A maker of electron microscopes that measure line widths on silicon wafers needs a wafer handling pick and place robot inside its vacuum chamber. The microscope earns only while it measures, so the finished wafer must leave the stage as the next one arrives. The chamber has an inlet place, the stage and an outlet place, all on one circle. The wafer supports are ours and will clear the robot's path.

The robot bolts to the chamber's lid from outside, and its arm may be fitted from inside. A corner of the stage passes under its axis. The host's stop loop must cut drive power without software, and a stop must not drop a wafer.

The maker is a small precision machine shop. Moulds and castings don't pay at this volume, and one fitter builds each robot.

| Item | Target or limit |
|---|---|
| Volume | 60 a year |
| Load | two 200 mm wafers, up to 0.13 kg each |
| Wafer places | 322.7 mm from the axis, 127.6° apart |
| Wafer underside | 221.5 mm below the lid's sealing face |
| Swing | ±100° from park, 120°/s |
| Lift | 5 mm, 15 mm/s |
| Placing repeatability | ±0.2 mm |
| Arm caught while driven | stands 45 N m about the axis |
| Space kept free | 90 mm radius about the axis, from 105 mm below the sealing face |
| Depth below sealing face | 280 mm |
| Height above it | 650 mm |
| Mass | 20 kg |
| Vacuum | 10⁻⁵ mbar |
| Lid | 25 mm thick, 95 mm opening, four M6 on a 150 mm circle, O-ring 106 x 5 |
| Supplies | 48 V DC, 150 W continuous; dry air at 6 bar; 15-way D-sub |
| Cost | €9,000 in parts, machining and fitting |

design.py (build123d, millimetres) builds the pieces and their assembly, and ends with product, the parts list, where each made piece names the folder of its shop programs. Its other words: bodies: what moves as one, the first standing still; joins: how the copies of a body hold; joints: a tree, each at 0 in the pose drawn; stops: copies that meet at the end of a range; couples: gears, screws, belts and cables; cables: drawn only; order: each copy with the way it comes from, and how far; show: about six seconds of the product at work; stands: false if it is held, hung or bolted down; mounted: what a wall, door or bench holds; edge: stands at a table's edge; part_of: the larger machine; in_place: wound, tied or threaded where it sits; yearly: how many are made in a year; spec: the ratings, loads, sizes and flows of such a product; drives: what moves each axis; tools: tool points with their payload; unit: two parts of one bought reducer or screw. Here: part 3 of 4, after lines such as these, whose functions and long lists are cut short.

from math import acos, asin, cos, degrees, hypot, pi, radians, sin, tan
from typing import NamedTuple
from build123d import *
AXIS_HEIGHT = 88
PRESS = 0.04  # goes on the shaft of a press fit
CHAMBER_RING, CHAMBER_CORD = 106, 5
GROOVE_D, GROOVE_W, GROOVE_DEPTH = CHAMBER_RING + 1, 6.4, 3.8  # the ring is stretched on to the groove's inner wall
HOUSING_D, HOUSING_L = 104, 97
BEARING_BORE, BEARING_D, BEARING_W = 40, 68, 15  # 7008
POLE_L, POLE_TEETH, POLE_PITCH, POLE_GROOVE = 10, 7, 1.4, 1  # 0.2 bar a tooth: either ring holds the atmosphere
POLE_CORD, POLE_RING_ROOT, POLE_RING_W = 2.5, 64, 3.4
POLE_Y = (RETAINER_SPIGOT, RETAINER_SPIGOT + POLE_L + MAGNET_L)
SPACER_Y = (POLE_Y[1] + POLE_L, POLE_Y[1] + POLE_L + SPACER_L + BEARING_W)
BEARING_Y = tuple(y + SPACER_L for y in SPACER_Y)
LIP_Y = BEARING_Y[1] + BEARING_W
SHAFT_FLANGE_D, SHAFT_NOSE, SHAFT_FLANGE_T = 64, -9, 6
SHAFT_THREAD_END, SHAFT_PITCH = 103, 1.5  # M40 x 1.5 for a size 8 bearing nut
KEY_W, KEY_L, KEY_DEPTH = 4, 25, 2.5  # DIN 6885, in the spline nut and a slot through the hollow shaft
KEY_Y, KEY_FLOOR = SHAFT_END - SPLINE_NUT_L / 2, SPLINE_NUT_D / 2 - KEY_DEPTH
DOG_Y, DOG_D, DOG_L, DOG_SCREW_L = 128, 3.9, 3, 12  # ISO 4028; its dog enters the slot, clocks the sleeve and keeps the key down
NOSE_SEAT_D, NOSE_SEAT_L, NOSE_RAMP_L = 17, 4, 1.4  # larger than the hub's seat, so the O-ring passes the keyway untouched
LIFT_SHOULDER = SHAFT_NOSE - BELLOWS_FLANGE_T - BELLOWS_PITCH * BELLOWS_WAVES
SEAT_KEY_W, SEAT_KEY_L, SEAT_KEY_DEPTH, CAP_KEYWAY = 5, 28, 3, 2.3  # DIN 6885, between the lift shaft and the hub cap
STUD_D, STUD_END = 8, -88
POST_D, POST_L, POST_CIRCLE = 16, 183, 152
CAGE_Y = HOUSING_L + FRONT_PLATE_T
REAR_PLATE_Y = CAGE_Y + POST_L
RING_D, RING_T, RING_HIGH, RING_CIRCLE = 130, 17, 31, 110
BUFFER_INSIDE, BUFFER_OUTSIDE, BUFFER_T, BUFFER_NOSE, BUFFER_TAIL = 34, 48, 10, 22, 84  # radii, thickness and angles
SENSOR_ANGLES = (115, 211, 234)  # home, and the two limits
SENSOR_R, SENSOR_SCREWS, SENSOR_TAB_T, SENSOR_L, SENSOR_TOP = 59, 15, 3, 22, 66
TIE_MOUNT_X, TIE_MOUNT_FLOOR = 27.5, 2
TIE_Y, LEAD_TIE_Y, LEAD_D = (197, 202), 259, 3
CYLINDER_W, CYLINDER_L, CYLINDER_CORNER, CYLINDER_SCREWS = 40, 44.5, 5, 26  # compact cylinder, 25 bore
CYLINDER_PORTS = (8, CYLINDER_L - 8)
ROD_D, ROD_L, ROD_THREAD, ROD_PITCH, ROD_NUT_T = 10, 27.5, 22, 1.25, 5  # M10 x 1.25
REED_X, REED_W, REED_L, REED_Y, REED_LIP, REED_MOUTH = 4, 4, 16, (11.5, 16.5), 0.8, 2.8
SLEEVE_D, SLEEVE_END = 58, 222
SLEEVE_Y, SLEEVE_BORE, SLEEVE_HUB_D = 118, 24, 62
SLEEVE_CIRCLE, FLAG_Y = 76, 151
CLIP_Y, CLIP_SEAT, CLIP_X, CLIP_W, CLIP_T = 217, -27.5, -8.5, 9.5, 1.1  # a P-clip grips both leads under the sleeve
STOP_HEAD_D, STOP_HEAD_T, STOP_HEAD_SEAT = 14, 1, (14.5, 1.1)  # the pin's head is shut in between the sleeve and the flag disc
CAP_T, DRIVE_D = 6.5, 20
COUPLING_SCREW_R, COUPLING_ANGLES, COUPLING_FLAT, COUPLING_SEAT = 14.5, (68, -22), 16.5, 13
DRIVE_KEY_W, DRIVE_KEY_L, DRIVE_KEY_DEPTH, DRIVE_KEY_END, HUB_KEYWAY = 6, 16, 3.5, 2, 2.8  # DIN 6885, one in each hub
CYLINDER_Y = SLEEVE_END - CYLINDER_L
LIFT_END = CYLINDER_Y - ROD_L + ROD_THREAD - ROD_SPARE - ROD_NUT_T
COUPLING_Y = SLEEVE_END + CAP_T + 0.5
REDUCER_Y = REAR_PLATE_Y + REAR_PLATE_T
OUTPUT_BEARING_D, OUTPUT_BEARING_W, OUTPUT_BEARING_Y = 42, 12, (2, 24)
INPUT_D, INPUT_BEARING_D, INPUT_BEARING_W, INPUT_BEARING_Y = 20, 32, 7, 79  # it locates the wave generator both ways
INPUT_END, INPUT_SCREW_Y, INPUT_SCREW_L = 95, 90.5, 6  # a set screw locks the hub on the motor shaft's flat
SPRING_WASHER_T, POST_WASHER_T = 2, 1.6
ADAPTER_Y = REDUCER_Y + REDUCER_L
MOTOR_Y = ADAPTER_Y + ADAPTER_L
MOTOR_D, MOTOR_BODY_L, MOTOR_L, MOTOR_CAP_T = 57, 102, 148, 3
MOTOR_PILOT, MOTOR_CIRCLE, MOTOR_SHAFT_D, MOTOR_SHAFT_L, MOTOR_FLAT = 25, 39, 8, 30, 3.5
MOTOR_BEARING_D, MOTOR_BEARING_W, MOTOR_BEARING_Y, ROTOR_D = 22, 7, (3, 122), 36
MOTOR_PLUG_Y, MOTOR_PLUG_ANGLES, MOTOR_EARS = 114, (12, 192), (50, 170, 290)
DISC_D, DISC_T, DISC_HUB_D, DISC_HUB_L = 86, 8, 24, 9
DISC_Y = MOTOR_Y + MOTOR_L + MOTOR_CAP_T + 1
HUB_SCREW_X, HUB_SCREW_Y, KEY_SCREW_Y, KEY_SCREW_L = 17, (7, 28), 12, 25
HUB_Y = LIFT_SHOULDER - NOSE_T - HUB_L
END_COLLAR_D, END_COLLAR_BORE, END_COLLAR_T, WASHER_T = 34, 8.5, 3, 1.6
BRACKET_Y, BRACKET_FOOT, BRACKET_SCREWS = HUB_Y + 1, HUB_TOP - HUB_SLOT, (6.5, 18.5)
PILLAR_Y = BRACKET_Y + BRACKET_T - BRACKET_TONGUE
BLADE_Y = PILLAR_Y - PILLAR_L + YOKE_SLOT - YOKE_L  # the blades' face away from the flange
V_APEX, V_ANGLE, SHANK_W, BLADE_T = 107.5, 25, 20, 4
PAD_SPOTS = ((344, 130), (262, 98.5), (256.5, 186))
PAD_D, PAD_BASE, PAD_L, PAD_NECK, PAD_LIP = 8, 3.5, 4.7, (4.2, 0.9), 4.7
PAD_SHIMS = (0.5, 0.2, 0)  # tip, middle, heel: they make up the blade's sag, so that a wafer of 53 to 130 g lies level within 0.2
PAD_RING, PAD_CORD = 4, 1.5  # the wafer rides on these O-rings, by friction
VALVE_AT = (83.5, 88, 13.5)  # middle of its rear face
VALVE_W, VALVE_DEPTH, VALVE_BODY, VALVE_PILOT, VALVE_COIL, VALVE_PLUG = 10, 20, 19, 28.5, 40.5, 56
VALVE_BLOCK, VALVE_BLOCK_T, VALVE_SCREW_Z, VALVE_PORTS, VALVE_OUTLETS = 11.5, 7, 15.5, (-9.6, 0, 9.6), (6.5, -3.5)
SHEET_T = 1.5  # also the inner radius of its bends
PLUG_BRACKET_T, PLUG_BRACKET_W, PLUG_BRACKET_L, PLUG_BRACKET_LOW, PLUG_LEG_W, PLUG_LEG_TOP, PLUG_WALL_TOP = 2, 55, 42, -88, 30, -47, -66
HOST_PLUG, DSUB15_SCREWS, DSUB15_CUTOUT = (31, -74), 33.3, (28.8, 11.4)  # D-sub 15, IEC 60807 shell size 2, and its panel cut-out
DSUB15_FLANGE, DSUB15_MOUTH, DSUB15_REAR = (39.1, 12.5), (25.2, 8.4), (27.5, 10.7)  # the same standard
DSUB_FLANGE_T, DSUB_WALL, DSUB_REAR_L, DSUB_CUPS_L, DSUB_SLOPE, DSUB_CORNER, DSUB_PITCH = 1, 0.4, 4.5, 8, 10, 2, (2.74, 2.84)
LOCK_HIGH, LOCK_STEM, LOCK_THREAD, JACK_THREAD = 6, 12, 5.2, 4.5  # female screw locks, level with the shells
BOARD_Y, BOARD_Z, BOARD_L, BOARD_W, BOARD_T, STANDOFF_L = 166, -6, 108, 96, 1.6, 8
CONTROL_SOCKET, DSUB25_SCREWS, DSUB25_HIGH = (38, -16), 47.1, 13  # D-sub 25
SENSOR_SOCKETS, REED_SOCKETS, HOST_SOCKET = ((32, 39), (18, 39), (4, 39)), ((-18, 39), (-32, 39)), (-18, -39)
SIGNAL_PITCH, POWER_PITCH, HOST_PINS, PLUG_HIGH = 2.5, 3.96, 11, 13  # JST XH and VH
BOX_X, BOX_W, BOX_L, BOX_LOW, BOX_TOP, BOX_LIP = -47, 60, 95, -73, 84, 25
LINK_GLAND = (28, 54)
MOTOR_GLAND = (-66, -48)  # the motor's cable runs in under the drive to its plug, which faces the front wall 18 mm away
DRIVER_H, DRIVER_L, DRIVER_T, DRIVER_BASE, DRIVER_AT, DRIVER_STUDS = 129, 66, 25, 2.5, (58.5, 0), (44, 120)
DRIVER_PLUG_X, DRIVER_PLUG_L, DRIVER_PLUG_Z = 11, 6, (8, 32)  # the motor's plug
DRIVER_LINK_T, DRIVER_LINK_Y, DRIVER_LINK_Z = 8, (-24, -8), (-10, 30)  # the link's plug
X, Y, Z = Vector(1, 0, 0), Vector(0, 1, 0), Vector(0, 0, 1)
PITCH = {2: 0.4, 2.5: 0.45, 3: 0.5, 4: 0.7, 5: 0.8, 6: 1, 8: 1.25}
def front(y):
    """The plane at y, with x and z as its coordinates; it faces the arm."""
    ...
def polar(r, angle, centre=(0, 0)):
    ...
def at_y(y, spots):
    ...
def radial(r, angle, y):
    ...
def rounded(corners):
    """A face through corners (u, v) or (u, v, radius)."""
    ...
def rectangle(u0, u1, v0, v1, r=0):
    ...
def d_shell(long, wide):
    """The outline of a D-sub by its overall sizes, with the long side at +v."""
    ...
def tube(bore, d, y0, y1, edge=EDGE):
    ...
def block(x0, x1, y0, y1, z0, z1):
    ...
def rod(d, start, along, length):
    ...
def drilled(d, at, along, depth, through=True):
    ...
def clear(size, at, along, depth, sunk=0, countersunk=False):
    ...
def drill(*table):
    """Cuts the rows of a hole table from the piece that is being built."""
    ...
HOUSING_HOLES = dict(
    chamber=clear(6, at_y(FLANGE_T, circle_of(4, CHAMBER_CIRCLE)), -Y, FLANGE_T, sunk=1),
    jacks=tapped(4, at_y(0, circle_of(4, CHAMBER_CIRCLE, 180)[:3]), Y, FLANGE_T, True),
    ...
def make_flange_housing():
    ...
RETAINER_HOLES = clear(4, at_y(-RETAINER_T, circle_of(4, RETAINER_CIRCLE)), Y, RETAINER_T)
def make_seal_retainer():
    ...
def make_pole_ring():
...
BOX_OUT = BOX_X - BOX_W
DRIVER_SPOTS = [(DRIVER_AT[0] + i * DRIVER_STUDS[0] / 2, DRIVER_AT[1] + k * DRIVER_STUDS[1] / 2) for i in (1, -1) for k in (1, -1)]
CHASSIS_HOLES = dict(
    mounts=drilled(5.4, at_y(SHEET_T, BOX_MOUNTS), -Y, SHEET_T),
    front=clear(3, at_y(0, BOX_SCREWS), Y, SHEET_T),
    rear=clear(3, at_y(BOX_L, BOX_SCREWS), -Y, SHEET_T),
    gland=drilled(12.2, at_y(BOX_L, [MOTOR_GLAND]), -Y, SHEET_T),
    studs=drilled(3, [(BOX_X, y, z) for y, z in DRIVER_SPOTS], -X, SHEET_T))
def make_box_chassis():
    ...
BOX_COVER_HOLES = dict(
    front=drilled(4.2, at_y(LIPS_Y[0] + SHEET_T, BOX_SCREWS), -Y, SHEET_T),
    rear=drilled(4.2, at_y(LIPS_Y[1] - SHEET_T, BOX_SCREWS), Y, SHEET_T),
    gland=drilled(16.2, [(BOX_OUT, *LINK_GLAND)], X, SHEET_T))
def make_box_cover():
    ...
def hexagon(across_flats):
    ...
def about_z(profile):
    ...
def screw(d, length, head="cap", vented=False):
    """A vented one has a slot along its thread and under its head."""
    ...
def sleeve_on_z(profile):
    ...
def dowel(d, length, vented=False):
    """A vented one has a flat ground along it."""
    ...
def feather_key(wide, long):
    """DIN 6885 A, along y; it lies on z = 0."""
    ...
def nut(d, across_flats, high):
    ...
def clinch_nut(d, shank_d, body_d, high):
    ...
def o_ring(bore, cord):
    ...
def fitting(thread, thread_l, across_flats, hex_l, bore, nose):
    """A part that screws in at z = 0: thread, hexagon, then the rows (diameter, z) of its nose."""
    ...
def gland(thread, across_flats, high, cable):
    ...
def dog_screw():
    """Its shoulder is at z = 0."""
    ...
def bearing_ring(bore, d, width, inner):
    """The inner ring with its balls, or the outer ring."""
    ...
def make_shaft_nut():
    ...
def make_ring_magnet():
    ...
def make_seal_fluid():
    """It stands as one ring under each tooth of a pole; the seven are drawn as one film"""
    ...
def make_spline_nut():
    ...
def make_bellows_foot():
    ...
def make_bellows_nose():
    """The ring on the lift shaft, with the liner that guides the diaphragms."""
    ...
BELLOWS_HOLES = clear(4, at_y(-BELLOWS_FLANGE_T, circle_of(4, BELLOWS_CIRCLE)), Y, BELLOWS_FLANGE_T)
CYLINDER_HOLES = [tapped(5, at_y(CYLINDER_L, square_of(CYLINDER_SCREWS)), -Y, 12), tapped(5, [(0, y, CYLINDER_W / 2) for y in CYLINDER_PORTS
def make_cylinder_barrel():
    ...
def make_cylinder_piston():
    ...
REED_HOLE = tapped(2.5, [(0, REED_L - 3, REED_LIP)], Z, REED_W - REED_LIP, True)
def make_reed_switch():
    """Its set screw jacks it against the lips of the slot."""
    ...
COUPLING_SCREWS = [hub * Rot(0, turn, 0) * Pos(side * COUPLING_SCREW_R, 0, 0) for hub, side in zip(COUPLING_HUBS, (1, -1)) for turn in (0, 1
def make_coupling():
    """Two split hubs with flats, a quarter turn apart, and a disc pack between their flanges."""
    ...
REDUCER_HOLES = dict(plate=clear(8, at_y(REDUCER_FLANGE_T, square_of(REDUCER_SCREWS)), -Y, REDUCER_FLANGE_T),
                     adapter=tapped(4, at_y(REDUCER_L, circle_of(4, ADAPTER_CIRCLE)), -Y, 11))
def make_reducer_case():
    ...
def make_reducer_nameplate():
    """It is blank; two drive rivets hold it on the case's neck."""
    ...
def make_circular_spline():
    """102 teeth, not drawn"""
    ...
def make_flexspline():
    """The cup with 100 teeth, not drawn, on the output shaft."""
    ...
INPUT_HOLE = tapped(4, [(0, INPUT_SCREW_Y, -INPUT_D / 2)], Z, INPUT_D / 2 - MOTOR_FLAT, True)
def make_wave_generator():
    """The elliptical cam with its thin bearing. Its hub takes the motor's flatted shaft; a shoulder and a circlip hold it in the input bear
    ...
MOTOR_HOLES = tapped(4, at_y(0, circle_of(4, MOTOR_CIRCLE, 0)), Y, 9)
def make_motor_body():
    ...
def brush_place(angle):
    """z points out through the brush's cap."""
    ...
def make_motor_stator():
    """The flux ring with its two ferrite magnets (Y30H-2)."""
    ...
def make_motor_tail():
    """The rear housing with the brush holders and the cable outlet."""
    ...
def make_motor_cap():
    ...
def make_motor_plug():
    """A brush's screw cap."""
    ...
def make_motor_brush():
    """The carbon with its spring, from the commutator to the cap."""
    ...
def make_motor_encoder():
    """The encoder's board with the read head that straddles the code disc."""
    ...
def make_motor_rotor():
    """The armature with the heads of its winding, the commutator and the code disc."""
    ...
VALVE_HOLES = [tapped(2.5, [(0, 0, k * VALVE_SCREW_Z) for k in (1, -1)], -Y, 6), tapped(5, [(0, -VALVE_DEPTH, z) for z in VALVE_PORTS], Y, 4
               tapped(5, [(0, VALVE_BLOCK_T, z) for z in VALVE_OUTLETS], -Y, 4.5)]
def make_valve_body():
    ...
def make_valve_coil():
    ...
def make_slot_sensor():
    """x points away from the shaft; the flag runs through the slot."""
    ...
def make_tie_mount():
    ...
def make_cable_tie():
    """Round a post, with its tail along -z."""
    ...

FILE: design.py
def make_lead_tie():
    """Round a post and the reed switches' leads, which lie on its +x side."""
    room = LEAD_D + 0.2
    with BuildPart() as piece:
        with BuildSketch(front(0)), Locations((room / 2, 0)):
            SlotCenterToCenter(room, POST_D + 2.4)
            SlotCenterToCenter(room, POST_D, mode=Mode.SUBTRACT)
        extrude(amount=2.4, both=True)
        extrude(Plane.XY.offset(POST_D / 2 + 0.2) * rectangle(-4, 4, -4, 4, 1.5), amount=5.5)
    return piece.part


def make_lead_clip():
    """Its screw draws the loop shut on both leads; it lies on z = 0, and its loop hangs below."""
    middle = -CLIP_T - LEAD_D / 2
    with BuildPart() as piece:
        with BuildSketch(front(0)):
            add(rectangle(CLIP_X, CLIP_W / 2, -2 * CLIP_T, 0))
            with Locations((CLIP_X, middle)):
                SlotCenterToCenter(LEAD_D, LEAD_D + 2 * CLIP_T)
                SlotCenterToCenter(LEAD_D, LEAD_D, mode=Mode.SUBTRACT)
        extrude(amount=CLIP_W / 2, both=True)
        drill(clear(3, [(0, 0, 0)], -Z, 2 * CLIP_T))
    return piece.part

def connector(pins, pitch, plug):
    """A shrouded header, or its crimp plug; a rib on one side keys them."""
    half, wide = pins * pitch / 2, pitch * 0.8 + plug * PRESS / 2
    with BuildPart() as piece:
        if not plug:
            add(block(-half - 1.2, half + 1.2, -wide - 0.9, wide + 0.9, 0, 7))
        add([block(-half, half, -wide, wide, 2, PLUG_HIGH), block(-0.8, 0.8, wide, wide + 0.9, 3, PLUG_HIGH)], mode=Mode.ADD if plug else Mode.SUBTRACT)
    return piece.part


def jack_holes(spacing, z, depth):
    return drilled(3.2, [(k * spacing / 2, 0, z) for k in (1, -1)], -Z, depth)


def make_host_plug():
    """The flange lies on z = 0; the rear shell and the solder cups pass through the panel."""
    contacts = [((k - (count - 1) / 2) * DSUB_PITCH[0], row * DSUB_PITCH[1] / 2) for count, row in ((8, 1), (7, -1)) for k in range(count)]
    with BuildPart() as piece:
        with BuildSketch():
            RectangleRounded(*DSUB15_FLANGE, 1.5)
        extrude(amount=DSUB_FLANGE_T)
        extrude(d_shell(*DSUB15_REAR), amount=-DSUB_REAR_L)
        with BuildSketch(Plane.XY.offset(DSUB_FLANGE_T)):
            add(d_shell(*(size + 2 * DSUB_WALL for size in DSUB15_MOUTH)))
            add(d_shell(*DSUB15_MOUTH), mode=Mode.SUBTRACT)
        extrude(amount=LOCK_HIGH)
        add([rod(d, (x, y, 0), way, long) for x, y in contacts for d, way, long in ((1, Z, LOCK_HIGH), (1.6, -Z, DSUB_CUPS_L))])
        drill(jack_holes(DSUB15_SCREWS, DSUB_FLANGE_T, DSUB_FLANGE_T))
    return piece.part


def make_screw_lock():
    """Bolts a D-sub to its bracket or board, and takes the hood's screw in its head."""
    with BuildPart() as piece:
        extrude(hexagon(4.8), amount=LOCK_HIGH)
        revolve(about_z([(0, -LOCK_STEM), (3, -LOCK_STEM, 0.3), (3, 0), (0, 0)]), Axis.Z)
        add(rod(3, (0, 0, LOCK_HIGH), -Z, LOCK_THREAD), mode=Mode.SUBTRACT)
    return piece.part


def make_jack_screw():
    """It waits in a screw lock; at installation it is taken out by hand, and goes back through the ear of the host's hood."""
    return sleeve_on_z([(0, -JACK_THREAD), (3, -JACK_THREAD, 0.3), (3, 0), (4.2, 0), (4.2, 21), (5.2, 21), (5.2, 30, 0.4), (0, 30)])


SOCKET_FLANGE = DSUB25_HIGH - LOCK_HIGH
SOCKET_HOLES = jack_holes(DSUB25_SCREWS, SOCKET_FLANGE, SOCKET_FLANGE)


def make_control_socket():
    with BuildPart() as piece:
        extrude(rectangle(-26.5, 26.5, -6.2, 6.2, 1.5), amount=SOCKET_FLANGE)
        extrude(d_shell(38.4, 7.9), amount=DSUB25_HIGH)
        drill(SOCKET_HOLES)
    return piece.part


HOOD_EAR, HOOD_L, BOOT_L = 2, 45, 34
HOOD_HOLES, THUMB_THREAD = jack_holes(DSUB25_SCREWS, LOCK_HIGH + HOOD_EAR, HOOD_EAR), HOOD_EAR + JACK_THREAD


def make_control_hood():
    with BuildPart() as piece:
        half = [(27, LOCK_HIGH), (27, LOCK_HIGH + HOOD_EAR), (20, LOCK_HIGH + HOOD_EAR), (20, HOOD_L - 15), (7.5, HOOD_L)]
        extrude(Plane.XZ * rounded(half + [(-x, z) for x, z in reversed(half)]), amount=7.5, both=True)
        extrude(d_shell(40, 9.5), amount=LOCK_HIGH)
        extrude(d_shell(38.6, 8.1), amount=LOCK_HIGH + 0.5, mode=Mode.SUBTRACT)
        drill(HOOD_HOLES)
    return piece.part


def make_hood_boot():
    return sleeve_on_z([(8, 0), (15, 0, 1), (15, BOOT_L / 2), (10, BOOT_L), (8, BOOT_L)])


def make_thumb_screw():
    return sleeve_on_z([(0, -THUMB_THREAD), (3, -THUMB_THREAD, 0.3), (3, 0), (4.2, 0), (4.2, 27), (5.5, 27), (5.5, 38, 0.4), (0, 38)])


def make_control_unit():
    """Base plate, case, and the plugs for the link and the motor."""
    with BuildPart() as piece:
        add(block(-DRIVER_BASE, 0, -DRIVER_L / 2, DRIVER_L / 2, -DRIVER_H / 2, DRIVER_H / 2))
        extrude(Plane.YZ * rectangle(-DRIVER_L / 2, DRIVER_L / 2, 10 - DRIVER_H / 2, DRIVER_H / 2 - 30, 2), amount=-DRIVER_T)
        add([block(-DRIVER_T - DRIVER_LINK_T, -DRIVER_T, *DRIVER_LINK_Y, *DRIVER_LINK_Z),
             block(-DRIVER_T, -DRIVER_PLUG_X, DRIVER_L / 2, DRIVER_L / 2 + DRIVER_PLUG_L, *DRIVER_PLUG_Z)])
        drill(clear(3, [(0, y - DRIVER_AT[0], z - DRIVER_AT[1]) for y, z in DRIVER_SPOTS], -X, DRIVER_BASE))
    return piece.part


# ---------------------------------------------------------------- places
def at(y, x=0, z=0):
    return Pos(x, y, AXIS_HEIGHT + z)


def facing(place, spots, way, lift=0):
    """Places whose z points along way, lifted so far from the spots."""
    return [place * Plane(Vector(spot) + way * lift, z_dir=way).location for spot in spots]


def heads(place, holes, lift=0):
    """The places of the screws whose heads bear at the mouths of these holes."""
    return facing(place, holes.at, -holes.along, lift - holes.counterbore[1])


def far_ends(place, holes):
    return facing(place, holes.at, holes.along, holes.depth)


ALONG_Y = Rot(-90, 0, 0)
VALVE = at(VALVE_AT[1], VALVE_AT[0], VALVE_AT[2])
VALVE_BRACKET = at(VALVE_AT[1], HALF_PLATE, VALVE_AT[2])
PLUG_BRACKET = at(CAGE_Y + RING_T)
HOST = PLUG_BRACKET * Pos(HOST_PLUG[0], PLUG_BRACKET_L, HOST_PLUG[1]) * ALONG_Y
CARRIER = at(HOUSING_L, -HALF_PLATE)
BOARD = at(BOARD_Y, -HALF_PLATE - STANDOFF_L, BOARD_Z) * Plane((0, 0, 0), -Y, -X).location
SOCKET = BOARD * Pos(*CONTROL_SOCKET, BOARD_T) * Rot(0, 0, 90)
HOOD = SOCKET * Pos(0, 0, SOCKET_FLANGE)
HOST_LOCKS = heads(PLUG_BRACKET, PLUG_BRACKET_HOLES["plug"], DSUB_FLANGE_T)
POLES = [at(POLE_Y[0]), at(POLE_Y[1] + POLE_L) * Rot(0, 0, 180)]  # their rims face the magnet
TOWARD_KEY = Rot(0, -90, 0)
BOX = at(REDUCER_Y)
DRIVER = BOX * Pos(BOX_X - SHEET_T, *DRIVER_AT) * Rot(180, 0, 0)
BARS = {side: at(BLADE_Y, 0, V_APEX) * Rot(0, -side * V_ANGLE, 0) for side in (1, -1)}
PAD_SEATS = [at(BLADE_Y + BLADE_T, side * x, z) for side in (1, -1) for x, z in PAD_SPOTS]
PADS = [seat * Pos(0, shim, 0) for seat, shim in zip(PAD_SEATS, 2 * PAD_SHIMS)]
REEDS = [(side * REED_X, CYLINDER_Y + y) for side, y in zip((1, -1), REED_Y)]
FLOW_CONTROL_L, PUSH_IN_L, THROTTLE_L = 24, 13, 21


def on_board(spots):
    return [BOARD * Pos(u, v, BOARD_T) for u, v in spots]


if __name__ == "__main__":
    m3x8, m4x16, m6x25, small_nut = screw(3, 8), screw(4, 16), screw(6, 25), nut(3, 5.5, 2.4)
    pole, spacer, post, pad, pole_seal = make_pole_ring(), make_outer_spacer(), make_post(), make_wafer_pad(), o_ring(BEARING_D - 2 * POLE_CORD, POLE_CORD)
    inner_ring, outer_ring = (bearing_ring(BEARING_BORE, BEARING_D, BEARING_W, inner) for inner in (True, False))
    output_inner, output_outer = (bearing_ring(DRIVE_D, OUTPUT_BEARING_D, OUTPUT_BEARING_W, inner) for inner in (True, False))
    input_inner, input_outer = (bearing_ring(INPUT_D, INPUT_BEARING_D, INPUT_BEARING_W, inner) for inner in (True, False))
    motor_inner, motor_outer = (bearing_ring(MOTOR_SHAFT_D, MOTOR_BEARING_D, MOTOR_BEARING_W, inner) for inner in (True, False))
    push_in = fitting(5, 3.5, 0, 0, 2.5, [(8.5, PUSH_IN_L - 2), (6, PUSH_IN_L - 2), (6, PUSH_IN_L - 1.2), (8.5, PUSH_IN_L - 1.2), (8.5, PUSH_IN_L)])
    flow_control = fitting(5, 3.5, 10, 17, 2.5, [(9, FLOW_CONTROL_L - 2), (7, FLOW_CONTROL_L - 2), (7, FLOW_CONTROL_L - 1.2),
                                                 (9, FLOW_CONTROL_L - 1.2), (9, FLOW_CONTROL_L)])
    assembly = Compound(children=[
        at(0) * make_flange_housing(),  # Flange housing-1
        at(GROOVE_DEPTH - CHAMBER_CORD / 2) * ALONG_Y * o_ring(CHAMBER_RING, CHAMBER_CORD),  # Chamber O-ring-1
        at(0) * make_seal_retainer(),  # Seal retainer-1
        *[p * screw(4, 16, "button", vented=True) for p in heads(at(0), RETAINER_HOLES)],  # Retainer screw
        *[p * pole for p in POLES],  # Pole ring
        *[p * make_seal_fluid() for p in POLES],  # Seal fluid
        *[at(y + POLE_L / 2) * ALONG_Y * pole_seal for y in POLE_Y],  # Pole O-ring
        at(POLE_Y[0] + POLE_L) * make_ring_magnet(),  # Ring magnet-1
        *[at(y) * spacer for y in SPACER_Y],  # Outer spacer
        *[at(y) * outer_ring for y in BEARING_Y],  # Bearing outer ring
        *[at(y) * inner_ring for y in BEARING_Y],  # Bearing inner ring
        at(SPACER_Y[1]) * make_inner_spacer(),  # Inner spacer-1
        heads(at(0), HOUSING_HOLES["port"])[0] * fitting(8, 7, 11, 9, 3, [(9, 13), (5, 15), (5, 19), (6.5, 19), (5, 23), (6.2, 23), (4.6, 27)]),  # Hose barb-1
        at(0) * make_hollow_shaft(),  # Hollow shaft-1
        at(LIP_Y) * make_shaft_nut(),  # Shaft nut-1
        at(SHAFT_NOSE) * make_guide_bush(),  # Guide bush-1
        at(0) * make_spline_nut(),  # Spline nut-1
        at(KEY_Y, -KEY_FLOOR) * TOWARD_KEY * feather_key(KEY_W, KEY_L),  # Spline key-1
        at(0) * make_lift_shaft(),  # Lift shaft-1
        at(SHAFT_NOSE) * make_bellows_foot(),  # Bellows-1
        at(LIFT_SHOULDER) * make_bellows_nose(),  # Bellows nose-1
        at(SHAFT_NOSE - 0.75) * ALONG_Y * o_ring(36, 2),  # Bellows O-ring-1
        at(LIFT_SHOULDER - 2.05) * ALONG_Y * o_ring(NOSE_SEAT_D, 1.5),  # Nose O-ring-1
        *[p * screw(4, 10, vented=True) for p in heads(at(SHAFT_NOSE), BELLOWS_HOLES)],  # Bellows screw
        at(HOUSING_L) * make_front_plate(),  # Front plate-1
        *[p * screw(6, 16) for p in heads(at(HOUSING_L), FRONT_PLATE_HOLES["housing"])],  # Housing screw
        at(CAGE_Y) * make_stop_ring(),  # Stop ring-1
        *[at(CAGE_Y) * p * make_stop_buffer() for p in BUFFERS],  # Stop buffer
        *[p * screw(3, 16, "button") for p in heads(at(CAGE_Y), STOP_RING_HOLES["buffers"], BUFFER_T)],  # Buffer screw
        *[p * screw(5, 40) for p in heads(at(CAGE_Y), STOP_RING_HOLES["high"])],  # Long ring screw
        *[p * screw(5, 25) for p in heads(at(CAGE_Y), STOP_RING_HOLES["low"])],  # Short ring screw
        *[at(CAGE_Y + RING_HIGH) * Rot(0, -a, 0) * make_slot_sensor() for a in SENSOR_ANGLES],  # Slot sensor
        *[p * m3x8 for p in heads(at(CAGE_Y), STOP_RING_HOLES["sensors"], SENSOR_TAB_T)],  # Sensor screw
        *[at(CAGE_Y, x, z) * post for x, z in POSTS],  # Post
        *[p * m6x25 for p in far_ends(at(HOUSING_L), FRONT_PLATE_HOLES["posts"])
          + far_ends(at(REAR_PLATE_Y + POST_WASHER_T), REAR_PLATE_HOLES["posts"])],  # Post screw
        *[p * sleeve_on_z(tube(6.1, 9.9, 0, POST_WASHER_T, 0.2)) for p in far_ends(at(REAR_PLATE_Y), REAR_PLATE_HOLES["posts"])],  # Post washer
        at(REAR_PLATE_Y) * make_rear_plate(),  # Rear plate-1
        at(SLEEVE_Y) * make_cylinder_sleeve(),  # Cylinder sleeve-1
        at(DOG_Y, -KEY_FLOOR - KEY_W - DOG_L) * TOWARD_KEY * dog_screw(),  # Dog screw-1
        heads(at(SLEEVE_Y), SLEEVE_HOLES["jaw"])[0] * m6x25,  # Clamp screw-1
        at(FLAG_Y - STOP_HEAD_SEAT[1] + STOP_HEAD_T, *STOP_SPOT) * make_stop_pin(),  # Stop pin-1
        at(FLAG_Y) * make_flag_disc(),  # Flag disc-1
        *[p * screw(4, 10, "button") for p in heads(at(FLAG_Y), FLAG_HOLES)],  # Flag screw
        at(CYLINDER_Y) * make_cylinder_barrel(),  # Cylinder barrel-1
        at(CYLINDER_Y) * make_cylinder_piston(),  # Cylinder piston-1
        at(LIFT_END) * ALONG_Y * nut(ROD_D, 16, ROD_NUT_T),  # Rod nut-1
        *[p * flow_control for p in heads(at(CYLINDER_Y), CYLINDER_HOLES[1])],  # Flow control
        *[at(y, x, -CYLINDER_W / 2) * make_reed_switch() for x, y in REEDS],  # Reed switch
        *[heads(at(y, x, -CYLINDER_W / 2), REED_HOLE, 3 - REED_HOLE.depth)[0] * screw(2.5, 3, "set") for x, y in REEDS],  # Reed screw
        at(CLIP_Y, 0, CLIP_SEAT) * make_lead_clip(),  # Lead clip-1
        heads(at(SLEEVE_Y), SLEEVE_HOLES["clip"], 2 * CLIP_T)[0] * screw(3, 8, "button"),  # Clip screw-1
        at(SLEEVE_END) * make_drive_cap(),  # Drive cap-1
        *[p * screw(5, 12, "button") for p in heads(at(SLEEVE_END), DRIVE_CAP_HOLES["cylinder"])],  # Cylinder screw
        *[p * screw(3, 10) for p in heads(at(SLEEVE_END), DRIVE_CAP_HOLES["sleeve"])],  # Cap screw
        *[p * dowel(4, 12) for p in heads(at(SLEEVE_Y), SLEEVE_HOLES["dowels"], -6)],  # Cap dowel
        at(COUPLING_Y) * make_coupling(),  # Coupling-1
        *[at(COUPLING_Y) * p * Pos(0, 0, COUPLING_SEAT) * screw(5, 25) for p in COUPLING_SCREWS],  # Coupling screw
        *[at(y + along) * turn * Pos(0, 0, DRIVE_KEY_FLOOR) * feather_key(DRIVE_KEY_W, DRIVE_KEY_L)
          for y, along, turn in zip((SLEEVE_END, REDUCER_Y), DRIVE_KEY_Y, KEY_TURNS)],  # Coupling key
        at(REDUCER_Y) * make_reducer_case(),  # Reducer case-1
        at(REDUCER_Y) * make_reducer_nameplate(),  # Reducer nameplate-1
        at(REDUCER_Y) * make_circular_spline(),  # Circular spline-1
        at(REDUCER_Y) * make_flexspline(),  # Flexspline-1
        at(REDUCER_Y) * make_wave_generator(),  # Wave generator-1
        at(REDUCER_Y + INPUT_BEARING_Y) * input_outer,  # Input bearing outer ring-1
        at(REDUCER_Y + INPUT_BEARING_Y) * input_inner,  # Input bearing inner ring-1
        heads(at(REDUCER_Y), INPUT_HOLE, INPUT_SCREW_L - INPUT_HOLE.depth)[0] * screw(4, INPUT_SCREW_L, "set"),  # Input screw-1
        *[at(REDUCER_Y + y) * output_outer for y in OUTPUT_BEARING_Y],  # Output bearing outer ring
        *[at(REDUCER_Y + y) * output_inner for y in OUTPUT_BEARING_Y],  # Output bearing inner ring
        *[p * sleeve_on_z(tube(8.1, 12.7, 0, SPRING_WASHER_T, 0.2)) for p in heads(at(REDUCER_Y), REDUCER_HOLES["plate"])],  # Reducer washer
        *[p * screw(8, 25) for p in heads(at(REDUCER_Y), REDUCER_HOLES["plate"], SPRING_WASHER_T)],  # Reducer screw
        at(ADAPTER_Y) * make_motor_adapter(),  # Motor adapter-1
        *[p * screw(4, 30) for p in heads(at(ADAPTER_Y), ADAPTER_HOLES["reducer"])],  # Adapter screw
        *[p * m4x16 for p in far_ends(at(ADAPTER_Y), ADAPTER_HOLES["motor"])],  # Motor screw
        at(MOTOR_Y) * make_motor_body(),  # Motor body-1
        at(MOTOR_Y) * make_motor_stator(),  # Motor stator-1
        at(MOTOR_Y) * make_motor_tail(),  # Motor tail-1
        at(MOTOR_Y) * make_motor_cap(),  # Motor cap-1
        at(MOTOR_Y) * make_motor_encoder(),  # Motor encoder-1
        *[at(MOTOR_Y) * brush_place(a) * Pos(0, 0, MOTOR_D / 2) * make_motor_plug() for a in MOTOR_PLUG_ANGLES],  # Motor plug
        *[at(MOTOR_Y) * brush_place(a) * make_motor_brush() for a in MOTOR_PLUG_ANGLES],  # Motor brush
        at(MOTOR_Y) * make_motor_rotor(),  # Motor rotor-1
        *[at(MOTOR_Y + y) * motor_outer for y in MOTOR_BEARING_Y],  # Motor bearing outer ring
        *[at(MOTOR_Y + y) * motor_inner for y in MOTOR_BEARING_Y],  # Motor bearing inner ring
        at(DISC_Y) * make_rear_disc(),  # Rear disc-1
        at(DISC_Y + DISC_HUB_L / 2, 0, MOTOR_FLAT + 8) * screw(4, 8, "set"),  # Disc screw-1
        at(HUB_Y) * make_hub(),  # Hub-1
        at(HUB_Y) * make_hub_cap(),  # Hub cap-1
        at(SEAT_KEY_Y, 0, -SEAT_KEY_FLOOR) * Rot(180, 0, 0) * feather_key(SEAT_KEY_W, SEAT_KEY_L),  # Hub key-1
        *[p * screw(4, 20) for p in heads(at(HUB_Y), HUB_CAP_HOLES["hub"])],  # Hub screw
        at(HUB_Y + KEY_SCREW_Y, 0, -SEAT_KEY_FLOOR - SEAT_KEY_W - KEY_SCREW_L) * Rot(180, 0, 0) * screw(6, KEY_SCREW_L, "set", vented=True),  # Key screw-1
        at(HUB_Y - END_COLLAR_T) * make_end_collar(),  # End collar-1
        at(HUB_Y - END_COLLAR_T) * Rot(90, 0, 0) * sleeve_on_z(tube(8.4, 16, 0, WASHER_T, 0)),  # End washer-1
        at(HUB_Y - END_COLLAR_T - WASHER_T) * Rot(90, 0, 0) * nut(STUD_D, 13, 6.8),  # End nut-1
        at(BRACKET_Y) * make_radial_bracket(),  # Radial bracket-1
        *[p * screw(5, 20, vented=True) for p in heads(at(HUB_Y), HUB_HOLES["bracket"])],  # Bracket screw
        at(PILLAR_Y) * make_drop_pillar(),  # Drop pillar-1
        *[p * dowel(4, 12, vented=True) for p in heads(at(PILLAR_Y), PILLAR_HOLES["dowels"], -6)],  # Pillar dowel
        *[p * screw(6, 25, "button", vented=True) for p in far_ends(at(BRACKET_Y), BRACKET_HOLES["pillar"])],  # Pillar screw
        at(BLADE_Y) * make_holder_yoke(),  # Holder yoke-1
        *[p * screw(5, 40, vented=True) for p in heads(at(BLADE_Y), YOKE_HOLES["pillar"])],  # Yoke screw
        *[p * Rot(0, 0, 90) * dowel(3, 12, vented=True) for p in heads(at(BLADE_Y), YOKE_HOLES["dowels"], -5)],  # Blade dowel
        at(BLADE_Y) * make_right_blade(),  # Right blade-1
        at(BLADE_Y) * make_left_blade(),  # Left blade-1
        at(BLADE_Y) * make_v_holder(),  # V holder-1
        *[p * screw(4, 25, vented=True) for p in heads(at(BLADE_Y), HOLDER_HOLES["screws"])],  # Holder screw
        BARS[1] * make_right_clamp_bar(),  # Right clamp bar-1
        BARS[-1] * make_left_clamp_bar(),  # Left clamp bar-1
        *[p * screw(4, 16, vented=True) for side in (1, -1) for p in heads(BARS[side], bar_holes(side)["screws"])],  # Bar screw

        *[p * ALONG_Y * sleeve_on_z(tube(3, 6, 0, PAD_SHIMS[0], 0)) for p in PAD_SEATS[0::3]],  # Tip shim
        *[p * ALONG_Y * sleeve_on_z(tube(3, 6, 0, PAD_SHIMS[1], 0)) for p in PAD_SEATS[1::3]],  # Middle shim
        *[p * pad for p in PADS],  # Wafer pad
        *[p * Pos(0, PAD_BASE + PAD_CORD / 2, 0) * ALONG_Y * o_ring(PAD_RING, PAD_CORD) for p in PADS],  # Pad O-ring
        *[p * screw(2, 8, "countersunk", vented=True) for side in (1, -1) for p in heads(at(BLADE_Y), blade_holes(side)["pads"])],  # Pad screw
        VALVE_BRACKET * make_valve_bracket(),  # Valve bracket-1
        *[p * m3x8 for p in heads(VALVE_BRACKET, VALVE_BRACKET_HOLES["plate"])],  # Valve bracket screw
        VALVE * make_valve_body(),  # Valve body-1
        *[VALVE * Rot(0, turn, 0) * make_valve_coil() for turn in (0, 180)],  # Valve coil
        *[p * screw(2.5, 6) for p in heads(VALVE_BRACKET, VALVE_BRACKET_HOLES["valve"])],  # Valve screw
        *[p * push_in for p in heads(VALVE, VALVE_HOLES[1]) + heads(VALVE, VALVE_HOLES[2])[:1]],  # Push-in fitting
        heads(VALVE, VALVE_HOLES[2])[1] * fitting(5, 3.5, 0, 0, 2.5, [(11, THROTTLE_L - 6), (9, THROTTLE_L - 6), (9, THROTTLE_L)]),  # Throttle-1
        *[p * make_tie_mount() for p in heads(at(HOUSING_L), FRONT_PLATE_HOLES["ties"])],  # Tie mount
        *[p * m3x8 for p in heads(at(HOUSING_L), FRONT_PLATE_HOLES["ties"], TIE_MOUNT_FLOOR)],  # Tie mount screw
        *[at(y, *spot) * Rot(turn, 0, 0) * make_cable_tie() for y, spot, turn in zip(TIE_Y, (POSTS[0], POSTS[3]), (0, 180))],  # Cable tie
        at(LEAD_TIE_Y, *POSTS[2]) * Rot(0, -45, 0) * make_lead_tie(),  # Lead tie-1
        PLUG_BRACKET * make_plug_bracket(),  # Plug bracket-1
        *[p * m3x8 for p in heads(PLUG_BRACKET, PLUG_BRACKET_HOLES["ring"])],  # Plug bracket screw
        HOST * make_host_plug(),  # Host plug-1
        *[p * make_screw_lock() for p in HOST_LOCKS + heads(SOCKET, SOCKET_HOLES)],  # Screw lock
        *[p * small_nut for p in far_ends(PLUG_BRACKET, PLUG_BRACKET_HOLES["plug"]) + far_ends(BOARD, SOCKET_LOCKS)],  # Jack nut
        *[p * Pos(0, 0, LOCK_HIGH) * make_jack_screw() for p in HOST_LOCKS],  # Jack screw
        CARRIER * make_board_carrier(),  # Board carrier-1
        *[p * screw(4, 10, "button") for p in heads(CARRIER, CARRIER_HOLES["plate"])],  # Carrier screw
        *[p * sleeve_on_z(tube(3, 4.2, 0, STANDOFF_L, 0)) for p in facing(CARRIER, CARRIER_HOLES["standoffs"].at, -X)],  # Standoff
        BOARD * make_distribution_board(),  # Distribution board-1
        *[p * m3x8 for p in heads(BOARD, BOARD_SCREWS)],  # Board screw
        *[p * connector(3, SIGNAL_PITCH, False) for p in on_board(SENSOR_SOCKETS)],  # Sensor socket
        *[p * connector(3, SIGNAL_PITCH, True) for p in on_board(SENSOR_SOCKETS)],  # Sensor plug
        *[p * connector(2, SIGNAL_PITCH, False) for p in on_board(REED_SOCKETS)],  # Reed socket
        *[p * connector(2, SIGNAL_PITCH, True) for p in on_board(REED_SOCKETS)],  # Reed plug
        on_board([HOST_SOCKET])[0] * connector(HOST_PINS, POWER_PITCH, False),  # Supply socket-1
        on_board([HOST_SOCKET])[0] * connector(HOST_PINS, POWER_PITCH, True),  # Supply plug-1
        SOCKET * make_control_socket(),  # Control socket-1
        HOOD * make_control_hood(),  # Control hood-1
        HOOD * Pos(0, 0, HOOD_L) * make_hood_boot(),  # Hood boot-1
        *[p * make_thumb_screw() for p in heads(HOOD, HOOD_HOLES)],  # Thumb screw
        BOX * make_box_chassis(),  # Box chassis-1
        *[p * clinch_nut(4, 5.4, 7.9, 2) for p in heads(BOX, CHASSIS_HOLES["mounts"])],  # Chassis nut
        *[p * m4x16 for p in heads(at(REAR_PLATE_Y), REAR_PLATE_HOLES["box"])],  # Chassis screw
        *[p * sleeve_on_z(tube(0, 3, 0, 10, 0)) for p in facing(BOX, CHASSIS_HOLES["studs"].at, -X)],  # Driver stud
        DRIVER * make_control_unit(),  # Motion control unit-1
        *[p * small_nut for p in facing(BOX, CHASSIS_HOLES["studs"].at, -X, SHEET_T + DRIVER_BASE)],  # Driver nut
        BOX * make_box_cover(),  # Box cover-1
        *[p * clinch_nut(3, 4.2, 6.3, 1.5) for end in ("front", "rear") for p in heads(BOX, BOX_COVER_HOLES[end])],  # Cover nut
        *[p * screw(3, 6, "button") for end in ("front", "rear") for p in heads(BOX, CHASSIS_HOLES[end])],  # Cover screw
        heads(BOX, CHASSIS_HOLES["gland"])[0] * gland(12, 15, 22, 6),  # Motor gland-1
        far_ends(BOX, CHASSIS_HOLES["gland"])[0] * nut(12, 15, 4),  # Motor gland nut-1
        heads(BOX, BOX_COVER_HOLES["gland"])[0] * gland(16, 19, 25, 9),  # Link gland-1
        far_ends(BOX, BOX_COVER_HOLES["gland"])[0] * nut(16, 19, 4),  # Link gland nut-1
    ])


# ---------------------------------------------------------------- product
def copies(name, count, first=1):
    return [f"{name}-{k}" for k in range(first, first + count)]


def made(material, finish):
    return {"material": material, "finish": finish}


def bought(name, material, finish, grams, *threads):
    return {"bought": name, "material": material, "finish": finish, "grams": grams, "threads": [t for group in threads for t in group]}


def female(*table):
    return [{"male": False, "d": h.tap, "pitch": h.pitch, "from": list(p), "to": list(Vector(p) + h.along * h.thread)} for h in table for p in h.at]


def thread(male, d, pitch, start, end):
    return [{"male": male, "d": d, "pitch": pitch, "from": list(start), "to": list(end)}]


def stem(d, pitch, length, start=0):
    return thread(True, d, pitch, (0, 0, -start), (0, 0, -length))


def put(names, way=None, travel=40):
    names = [names] if isinstance(names, str) else names
    return {"put": names, "from": list(way), "travel": travel} if way is not None else {"put": names}


def group(name, steps, way, travel):
    return [{"group": name, "steps": steps}, put("@" + name, way, travel)]


def cable(d, finish, start_way, end_way, *runs):
    """runs: a body's name, then the spots on it; the ways are those in which the cable leaves and arrives."""
    spots = [(run[0], p.position, p.direction) if isinstance(p, Axis) else (run[0], Vector(p), None) for run in runs for p in run[1:]]
    steps = [(b[1] - a[1]).normalized() for a, b in zip(spots, spots[1:])]
    ways = [start_way, *((a + b).normalized() for a, b in zip(steps, steps[1:])), end_way]
    return {"d": d, "finish": finish,
            "through": [[body, list(p + Z * AXIS_HEIGHT), list(way if own is None else own)] for (body, p, own), way in zip(spots, ways)]}


def laid(r, *corners):
    """Spots, each with its way, along a cable that runs straight between these corners and takes each at the radius r."""
    edges = Wire(FilletPolyline(*corners, radius=r).edges()).order_edges()
    spots = [(edge, t) for edge in edges for t in ((1,) if edge.geom_type == GeomType.LINE else (0.5, 1))]
    return [Axis(edge @ t, edge % t) for edge, t in [(edges[0], 0), *spots]]


def plug_top(spot):
    return -HALF_PLATE - STANDOFF_L - BOARD_T - PLUG_HIGH, BOARD_Y - spot[0], BOARD_Z + spot[1]


def hank(turns):
    """The link cable's spare length, in a loose coil beside the box."""
    tilt = Pos(-205, 335, -32) * Rot(24, 8, 0)
    return [tuple((tilt * Pos(*polar(66 + 6 * cos(k / 2.5), -100 - 45 * k), 1.25 * k - 14)).position) for k in range(8 * turns - 5)]


ALUMINIUM, SHEET, STAINLESS = "aluminium 6061-T6", "aluminium 5052-H32", "stainless steel 304"
BLACK, GREY = "black anodised", "#34373b nickel"  # black nickel conducts and gives off little gas in the vacuum
MADE = {
    "Flange housing": made(STAINLESS, "stainless steel"), "Seal retainer": made(ALUMINIUM, "aluminium"),
    "Pole ring": made("stainless steel 430", "stainless steel"),
    "Outer spacer": made("stainless steel 303", "stainless steel"), "Inner spacer": made("stainless steel 303", "stainless steel"),
    "Hollow shaft": made("stainless steel 420", "stainless steel"), "Guide bush": made("phosphor bronze", "bronze"),
    "Stop buffer": made("TPU", "black rubber"),
    "Front plate": made(ALUMINIUM, "aluminium"), "Stop ring": made(ALUMINIUM, BLACK), "Post": made("stainless steel 303", "stainless steel"),
    "Rear plate": made(ALUMINIUM, BLACK),
    "Cylinder sleeve": made(ALUMINIUM, BLACK), "Flag disc": made(SHEET, BLACK), "Drive cap": made("steel C45", "blackened steel"),
    "Motor adapter": made(ALUMINIUM, "aluminium"), "Rear disc": made(ALUMINIUM, "aluminium"),
    "Hub": made(STAINLESS, "stainless steel"), "Hub cap": made(STAINLESS, "stainless steel"), "End collar": made(STAINLESS, "stainless steel"),
    "Radial bracket": made(ALUMINIUM, "aluminium"), "Drop pillar": made(ALUMINIUM, "aluminium"), "Holder yoke": made(ALUMINIUM, "aluminium"),
    "V holder": made(ALUMINIUM, GREY),
    "Right clamp bar": made(ALUMINIUM, GREY), "Left clamp bar": made(ALUMINIUM, GREY), "Right blade": made("aluminium 7075-T6", GREY),
    "Left blade": made("aluminium 7075-T6", GREY),
    "Wafer pad": made("acetal (POM)", "#8a6238 plastic"), "Valve bracket": made(STAINLESS, "stainless steel"), "Plug bracket": made(SHEET, "aluminium"),
    "Board carrier": made(SHEET, "aluminium"), "Box chassis": made(SHEET, "aluminium"), "Box cover": made(SHEET, "aluminium"),
    "Distribution board": made("FR4", "green plastic"), "Stop pin": made("stainless steel 303", "stainless steel")}
STANDARD = {
    "Chamber O-ring": f"ORING {CHAMBER_RING}x{CHAMBER_CORD}", "Pole O-ring": "ORING 63x2.5", "Bellows O-ring": "ORING 36x2",
    "Nose O-ring": f"ORING {NOSE_SEAT_D}x1.5", "Pad O-ring": f"ORING {PAD_RING}x{PAD_CORD}",
    "Retainer screw": "ISO7380 M4x16", "Bellows screw": "ISO4762 M4x10", "Housing screw": "ISO4762 M6x16", "Long ring screw": "ISO4762 M5x40",
    "Short ring screw": "ISO4762 M5x25",
    "Sensor screw": "ISO4762 M3x8", "Post screw": "ISO4762 M6x25", "Flag screw": "ISO7380 M4x10", "Rod nut": "ISO4035 M10x1.25",
    "Reed screw": "ISO4026 M2.5x3", "Buffer screw": "ISO7380 M3x16", "Clip screw": "ISO7380 M3x8", "Clamp screw": "ISO4762 M6x25",
    "Input screw": f"ISO4026 M4x{INPUT_SCREW_L}",
    "Cylinder screw": "ISO7380 M5x12", "Cap screw": "ISO4762 M3x10", "Cap dowel": "ISO2338 4x12", "Coupling screw": "ISO4762 M5x25",
    "Reducer screw": "ISO4762 M8x25",
    "Adapter screw": "ISO4762 M4x30", "Motor screw": "ISO4762 M4x16", "Disc screw": "ISO4026 M4x8", "Hub screw": "ISO4762 M4x20", "Key screw": "ISO4026 M6x25",
    "End washer": "ISO7089 M8", "End nut": "ISO4032 M8", "Bracket screw": "ISO4762 M5x20", "Pillar dowel": "ISO2338 4x12", "Pillar screw": "ISO7380 M6x25",
    "Yoke screw": "ISO4762 M5x40", "Blade dowel": "ISO2338 3x12", "Holder screw": "ISO4762 M4x25", "Bar screw": "ISO4762 M4x16", "Pad screw": "ISO10642 M2x8",
    "Valve bracket screw": "ISO4762 M3x8", "Valve screw": "ISO4762 M2.5x6", "Tie mount screw": "ISO4762 M3x8", "Plug bracket screw": "ISO4762 M3x8",
    "Jack nut": "ISO4032 M3",
    "Carrier screw": "ISO7380 M4x10", "Standoff": "STANDOFF M3x8", "Board screw": "ISO4762 M3x8", "Chassis nut": "CLINCH M4", "Chassis screw": "ISO4762 M4x16",
    "Driver stud": "STUD M3x10", "Driver nut": "ISO4032 M3", "Cover nut": "CLINCH M3", "Cover screw": "ISO7380 M3x6"}
VENTED = ("Retainer screw", "Bellows screw", "Key screw", "Bracket screw", "Pillar screw", "Yoke screw", "Holder screw", "Bar screw", "Pad screw",
          "Pillar dowel", "Blade dowel")  # in the vacuum, where solid ones would shut air in
FINISHES = {name: made("rubber FKM", "black rubber") if part.startswith("ORING") else
            {"finish": "blackened steel" if name in ("Coupling screw", "Adapter screw", "Clamp screw", "Input screw") else "stainless steel"}
            for name, part in STANDARD.items()}
BEARING = "angular contact ball bearing 7008, 40 x 68 x 15"
BELLOWS = "edge-welded vacuum bellows 40 x 24, 5 mm stroke"
CYLINDER = "compact air cylinder, double acting, 25 bore, 5 stroke, with piston magnet"
REDUCER = "strain wave reducer, size 20, 50:1, with output shaft"
SPLINE = "ball spline size 20: preloaded keyed nut matched to its ground shaft, ends finished to order"
MOTOR = "brushed DC servo motor 57 mm, 48 V, 0.4 N m, 2 A, with encoder"
VALVE_UNIT = "5/2 double solenoid valve 24 V 1 W"
HOOD_UNIT = "D-sub 25 cable plug with hood"
UNITS = {
    "Ring magnet": bought("samarium cobalt ring magnet 63 x 52 x 6", "steel", "dark grey", 50),
    "Bearing outer ring": bought(BEARING, "steel", "steel", 90), "Bearing inner ring": bought(BEARING, "steel", "steel", 100),
    "Hose barb": bought("hose barb 6 mm, M8 x 1, with sealing ring", "stainless steel", "stainless steel", 10, stem(8, 1, 7)),
    "Shaft nut": bought("self-locking bearing nut M40 x 1.5, 58 x 9", "steel", "steel", 85, thread(False, BEARING_BORE, SHAFT_PITCH, (0, 0, 0), (0, 9, 0))),
    "Seal fluid": bought("magnetic fluid for vacuum seals, 45 mT, 0.15 ml", "oil", "black plastic", 0.2),
    "Spline nut": bought(SPLINE, "steel", "steel", 130),
    "Lift shaft": bought(SPLINE, "stainless steel", "stainless steel", 525, female(LIFT_SHAFT_HOLE),
                         thread(True, STUD_D, PITCH[STUD_D], (0, STUD_END, 0), (0, STUD_RELIEF[0], 0))),
    "Spline key": bought(f"parallel key DIN 6885 A {KEY_W} x {KEY_W} x {KEY_L}", "steel", "steel", 3),
    "Coupling key": bought(f"parallel key DIN 6885 A {DRIVE_KEY_W} x {DRIVE_KEY_W} x {DRIVE_KEY_L}", "steel", "steel", 4),
    "Hub key": bought(f"parallel key DIN 6885 A {SEAT_KEY_W} x {SEAT_KEY_W} x {SEAT_KEY_L}, stainless", "stainless steel", "stainless steel", 5),
    **{name: bought(f"shim ring DIN 988 3 x 6 x {t}", "stainless steel", "stainless steel", grams)
       for name, t, grams in zip(("Tip shim", "Middle shim"), PAD_SHIMS, (0.08, 0.03))},
    "Bellows": bought(BELLOWS, "stainless steel", "stainless steel", 85), "Bellows nose": bought(BELLOWS, "stainless steel", "stainless steel", 30),
    "Slot sensor": bought("slotted photo sensor 24 V, 5 mm slot, NPN light-on, 100 mA", "PC", "black plastic", 3),
    "Dog screw": bought("dog point set screw ISO 4028 M6 x 12", "steel", "blackened steel", 2, thread(True, 6, 1, (0, 0, DOG_SCREW_L - DOG_L), (0, 0, 0))),
    "Cylinder barrel": bought(CYLINDER, "aluminium", "aluminium", 140, female(*CYLINDER_HOLES)),
    "Cylinder piston": bought(CYLINDER, "steel", "steel", 50, thread(True, ROD_D, ROD_PITCH, (0, -ROD_L, 0), (0, ROD_THREAD - ROD_L, 0))),
    "Flow control": bought("one-way flow restrictor M5 with 4 mm push-in port", "brass", "nickel", 11, stem(5, 0.8, 3.5)),
    "Reed switch": bought("reed switch 24 V for a 4 mm slot", "PA6", "black plastic", 1, female(REED_HOLE)),
    "Coupling": bought("single disc coupling 52 x 50, split hubs, keyed bores 20, 25 N m, 50 peak", "aluminium", "aluminium", 145,
                       *(thread(False, 5, 0.8, (p * Pos(0, 0, -0.6)).position, (p * Pos(0, 0, -COUPLING_FLAT)).position) for p in COUPLING_SCREWS)),
    "Reducer case": bought(REDUCER, "aluminium", "black paint", 850, female(REDUCER_HOLES["adapter"])),
    "Reducer nameplate": bought(REDUCER, "aluminium", "aluminium", 1), "Circular spline": bought(REDUCER, "steel", "steel", 145),
    "Flexspline": bought(REDUCER, "steel", "steel", 300), "Wave generator": bought(REDUCER, "steel", "steel", 140, female(INPUT_HOLE)),
    "Input bearing outer ring": bought(REDUCER, "steel", "steel", 9), "Input bearing inner ring": bought(REDUCER, "steel", "steel", 9),
    "Output bearing outer ring": bought(REDUCER, "steel", "steel", 35), "Output bearing inner ring": bought(REDUCER, "steel", "steel", 35),
    "Reducer washer": bought("spring washer DIN 7980 M8", "steel", "steel", 1), "Post washer": bought("spring washer DIN 7980 M6", "steel", "steel", 0.6),
    "Motor body": bought(MOTOR, "aluminium", "#0f6f8c paint", 140, female(MOTOR_HOLES)), "Motor stator": bought(MOTOR, "steel", "dark grey", 540),
    "Motor tail": bought(MOTOR, "aluminium", "aluminium", 170), "Motor cap": bought(MOTOR, "aluminium", "aluminium", 22),
    "Motor encoder": bought(MOTOR, "FR4", "green plastic", 12),
    "Motor plug": bought(MOTOR, "PA6", "black plastic", 1), "Motor brush": bought(MOTOR, "graphite", "dark grey", 1),
    "Motor rotor": bought(MOTOR, "steel", "steel", 540),
    "Motor bearing outer ring": bought(MOTOR, "steel", "steel", 6), "Motor bearing inner ring": bought(MOTOR, "steel", "steel", 6),
    "Valve body": bought(VALVE_UNIT, "aluminium", "#cfc8ba paint", 35, female(*VALVE_HOLES)), "Valve coil": bought(VALVE_UNIT, "PBT", "#9a978c plastic", 12),
    "Push-in fitting": bought("push-in fitting M5 for 4 mm tube", "brass", "nickel", 4, stem(5, 0.8, 3.5)),
    "Throttle": bought("throttle M5 with 4 mm push-in port", "PBT", "black plastic", 5, stem(5, 0.8, 3.5)),
    "Tie mount": bought("screw-on cable tie mount", "PA6", "white plastic", 1), "Cable tie": bought("cable tie 4.8 mm", "PA6", "white plastic", 1),
    "Lead tie": bought("cable tie 4.8 mm, cut short", "PA6", "white plastic", 1), "Lead clip": bought("nylon P-clip 4.8 mm", "PA6", "black plastic", 0.5),
    "Host plug": bought("D-sub 15 panel plug, 5 A", "steel", "nickel", 12),
    "Screw lock": bought("D-sub female screw lock M3", "steel", "nickel", 1.5, stem(3, 0.5, LOCK_STEM),
                         thread(False, 3, 0.5, (0, 0, LOCK_HIGH), (0, 0, LOCK_HIGH - LOCK_THREAD))),
    "Jack screw": bought("long D-sub jack screw M3", "steel", "nickel", 4, stem(3, 0.5, JACK_THREAD)),
    "Sensor socket": bought("JST XH header, 3 pins", "PA6", "white plastic", 0.5), "Sensor plug": bought("JST XH plug, 3 pins", "PA6", "white plastic", 0.5),
    "Reed socket": bought("JST XH header, 2 pins", "PA6", "white plastic", 0.4), "Reed plug": bought("JST XH plug, 2 pins", "PA6", "white plastic", 0.4),
    "Supply socket": bought(f"JST VH header, {HOST_PINS} pins, 10 A", "PA6", "white plastic", 3),
    "Supply plug": bought(f"JST VH plug, {HOST_PINS} pins, 10 A", "PA6", "white plastic", 3),
    "Control socket": bought("D-sub 25 upright board socket, 5 A", "steel", "nickel", 14),
    "Control hood": bought(HOOD_UNIT, "ABS", "#6b655a plastic", 40), "Hood boot": bought(HOOD_UNIT, "rubber", "black rubber", 4),
    "Thumb screw": bought("D-sub thumb screw M3", "steel", "nickel", 5, stem(3, 0.5, THUMB_THREAD)),
    "Motion control unit": bought("DC servo drive with motion controller, 48 V, 3 A, 6 A peak", "aluminium", "aluminium", 280),
    "Motor gland": bought("cable gland M12 x 1.5", "PA6", "dark grey plastic", 4, stem(12, 1.5, 8)),
    "Motor gland nut": bought("gland lock nut M12 x 1.5", "PA6", "dark grey plastic", 1, thread(False, 12, 1.5, (0, 0, 0), (0, 0, 4))),
    "Link gland": bought("cable gland M16 x 1.5", "PA6", "dark grey plastic", 6, stem(16, 1.5, 8)),
    "Link gland nut": bought("gland lock nut M16 x 1.5", "PA6", "dark grey plastic", 1, thread(False, 16, 1.5, (0, 0, 0), (0, 0, 4)))}

REDUCER_PARTS = ["Reducer case-1", "Reducer nameplate-1", "Circular spline-1", "Flexspline-1", "Wave generator-1", *copies("Output bearing outer ring", 2),
                 *copies("Output bearing inner ring", 2), "Input bearing outer ring-1", "Input bearing inner ring-1"]
MOTOR_PARTS = ["Motor body-1", "Motor stator-1", "Motor tail-1", "Motor cap-1", "Motor encoder-1", "Motor rotor-1", *copies("Motor plug", 2),
               *copies("Motor brush", 2), *copies("Motor bearing outer ring", 2), *copies("Motor bearing inner ring", 2)]
BOARD_SOCKETS = [*copies("Sensor socket", 3), *copies("Reed socket", 2), "Supply socket-1"]
BOARD_PLUGS = [name.replace("socket", "plug") for name in BOARD_SOCKETS]
HOST_BACK = (HOST_PLUG[0], CAGE_Y + RING_T + PLUG_BRACKET_L - DSUB_CUPS_L, HOST_PLUG[1])
COIL_ENDS = [(VALVE_AT[0], VALVE_AT[1] - 1.5, VALVE_AT[2] + k * VALVE_PLUG) for k in (1, -1)]
SENSOR_LEADS = [radial(SENSOR_TOP, angle, CAGE_Y + RING_HIGH + 6) for angle in SENSOR_ANGLES]
REED_LEADS = [(x, y + 2, -CYLINDER_W / 2) for x, y in REEDS]
CLIPPED_LEADS = [[(CLIP_X + side * LEAD_D / 2, CLIP_Y + y, CLIP_SEAT - CLIP_T - LEAD_D / 2) for y in (-13, run)] for side, run in ((1, 12), (-1, 14))]
TIED_LEADS = [[at_y(LEAD_TIE_Y + y, [polar((POST_D + LEAD_D) / 2, angle, POSTS[2])])[0] for y in (24, -run)] for angle, run in ((54.5, 15), (35.5, 20))]
PORTS = [(0, CYLINDER_Y + y, CYLINDER_W / 2 + FLOW_CONTROL_L) for y in CYLINDER_PORTS]
OUTLETS = [(VALVE_AT[0], VALVE_AT[1] + VALVE_BLOCK_T + long, VALVE_AT[2] + z) for long, z in zip((PUSH_IN_L, THROTTLE_L), VALVE_OUTLETS)]
BOOT_END = (HOOD * Pos(0, 0, HOOD_L + BOOT_L)).position - Z * AXIS_HEIGHT
LINK_IN = Vector(BOX_OUT, REDUCER_Y + LINK_GLAND[0], LINK_GLAND[1])
LINK_PLUG = (DRIVER * Pos(-DRIVER_T - DRIVER_LINK_T / 2 - 0.5, sum(DRIVER_LINK_Y) / 2, DRIVER_LINK_Z[0])).position - Z * AXIS_HEIGHT
MOTOR_OUT = Vector(MOTOR_GLAND[0], REDUCER_Y + BOX_L, MOTOR_GLAND[1])
SHEATH_END = MOTOR_OUT - Y * 55
MOTOR_PLUG = (DRIVER * Pos(-(DRIVER_T + DRIVER_PLUG_X) / 2, DRIVER_L / 2 + DRIVER_PLUG_L, sum(DRIVER_PLUG_Z) / 2)).position - Z * AXIS_HEIGHT

product = {
    "name": "Wafer pick and place robot",
    "yearly": 60,
    "part_of": "line-width electron microscope",
    "stands": False,
    "edge": [0, -1, 130],
    "mounted": ["Flange housing-1"],
    "pieces": {**{name: {"folder": name.lower().replace(" ", "_"), **piece} for name, piece in MADE.items()},
               **{name: {"bought": part + " vented" * (name in VENTED), **FINISHES[name]} for name, part in STANDARD.items()}, **UNITS},
    "bodies": {
        "frame": ["Flange housing-1"],
        "spindle": ["Hollow shaft-1", *copies("Bearing inner ring", 2), "Inner spacer-1", "Shaft nut-1", "Guide bush-1", "Spline nut-1", "Spline key-1", "Bellows-1",
                    "Bellows O-ring-1", *copies("Bellows screw", 4),
                    "Cylinder sleeve-1", "Dog screw-1", "Clamp screw-1", "Stop pin-1", "Flag disc-1", *copies("Flag screw", 3), "Cylinder barrel-1",
                    *copies("Flow control", 2), *copies("Reed switch", 2), *copies("Reed screw", 2), "Lead clip-1", "Clip screw-1",
                    "Drive cap-1", *copies("Cylinder screw", 4), *copies("Cap screw", 6), *copies("Cap dowel", 2), "Coupling-1", *copies("Coupling screw", 4),
                    *copies("Coupling key", 2), "Flexspline-1", *copies("Output bearing inner ring", 2)],
        "arm": ["Lift shaft-1", "Cylinder piston-1", "Rod nut-1", "Bellows nose-1", "Nose O-ring-1", "Hub-1", "Hub cap-1", *copies("Hub screw", 4),
                "Hub key-1", "Key screw-1", "End collar-1", "End washer-1", "End nut-1",
                "Radial bracket-1", *copies("Bracket screw", 2), "Drop pillar-1", *copies("Pillar dowel", 2), *copies("Pillar screw", 2), "Holder yoke-1",
                *copies("Yoke screw", 2), *copies("Blade dowel", 4),
                "Right blade-1", "Left blade-1", "V holder-1", *copies("Holder screw", 2), "Right clamp bar-1", "Left clamp bar-1", *copies("Bar screw", 4),
                *copies("Wafer pad", 6), *copies("Pad O-ring", 6), *copies("Pad screw", 6), *copies("Tip shim", 2), *copies("Middle shim", 2)],
        "rotor": ["Motor rotor-1", *copies("Motor bearing inner ring", 2), "Wave generator-1", "Input bearing inner ring-1", "Input screw-1", "Rear disc-1",
                  "Disc screw-1"]},
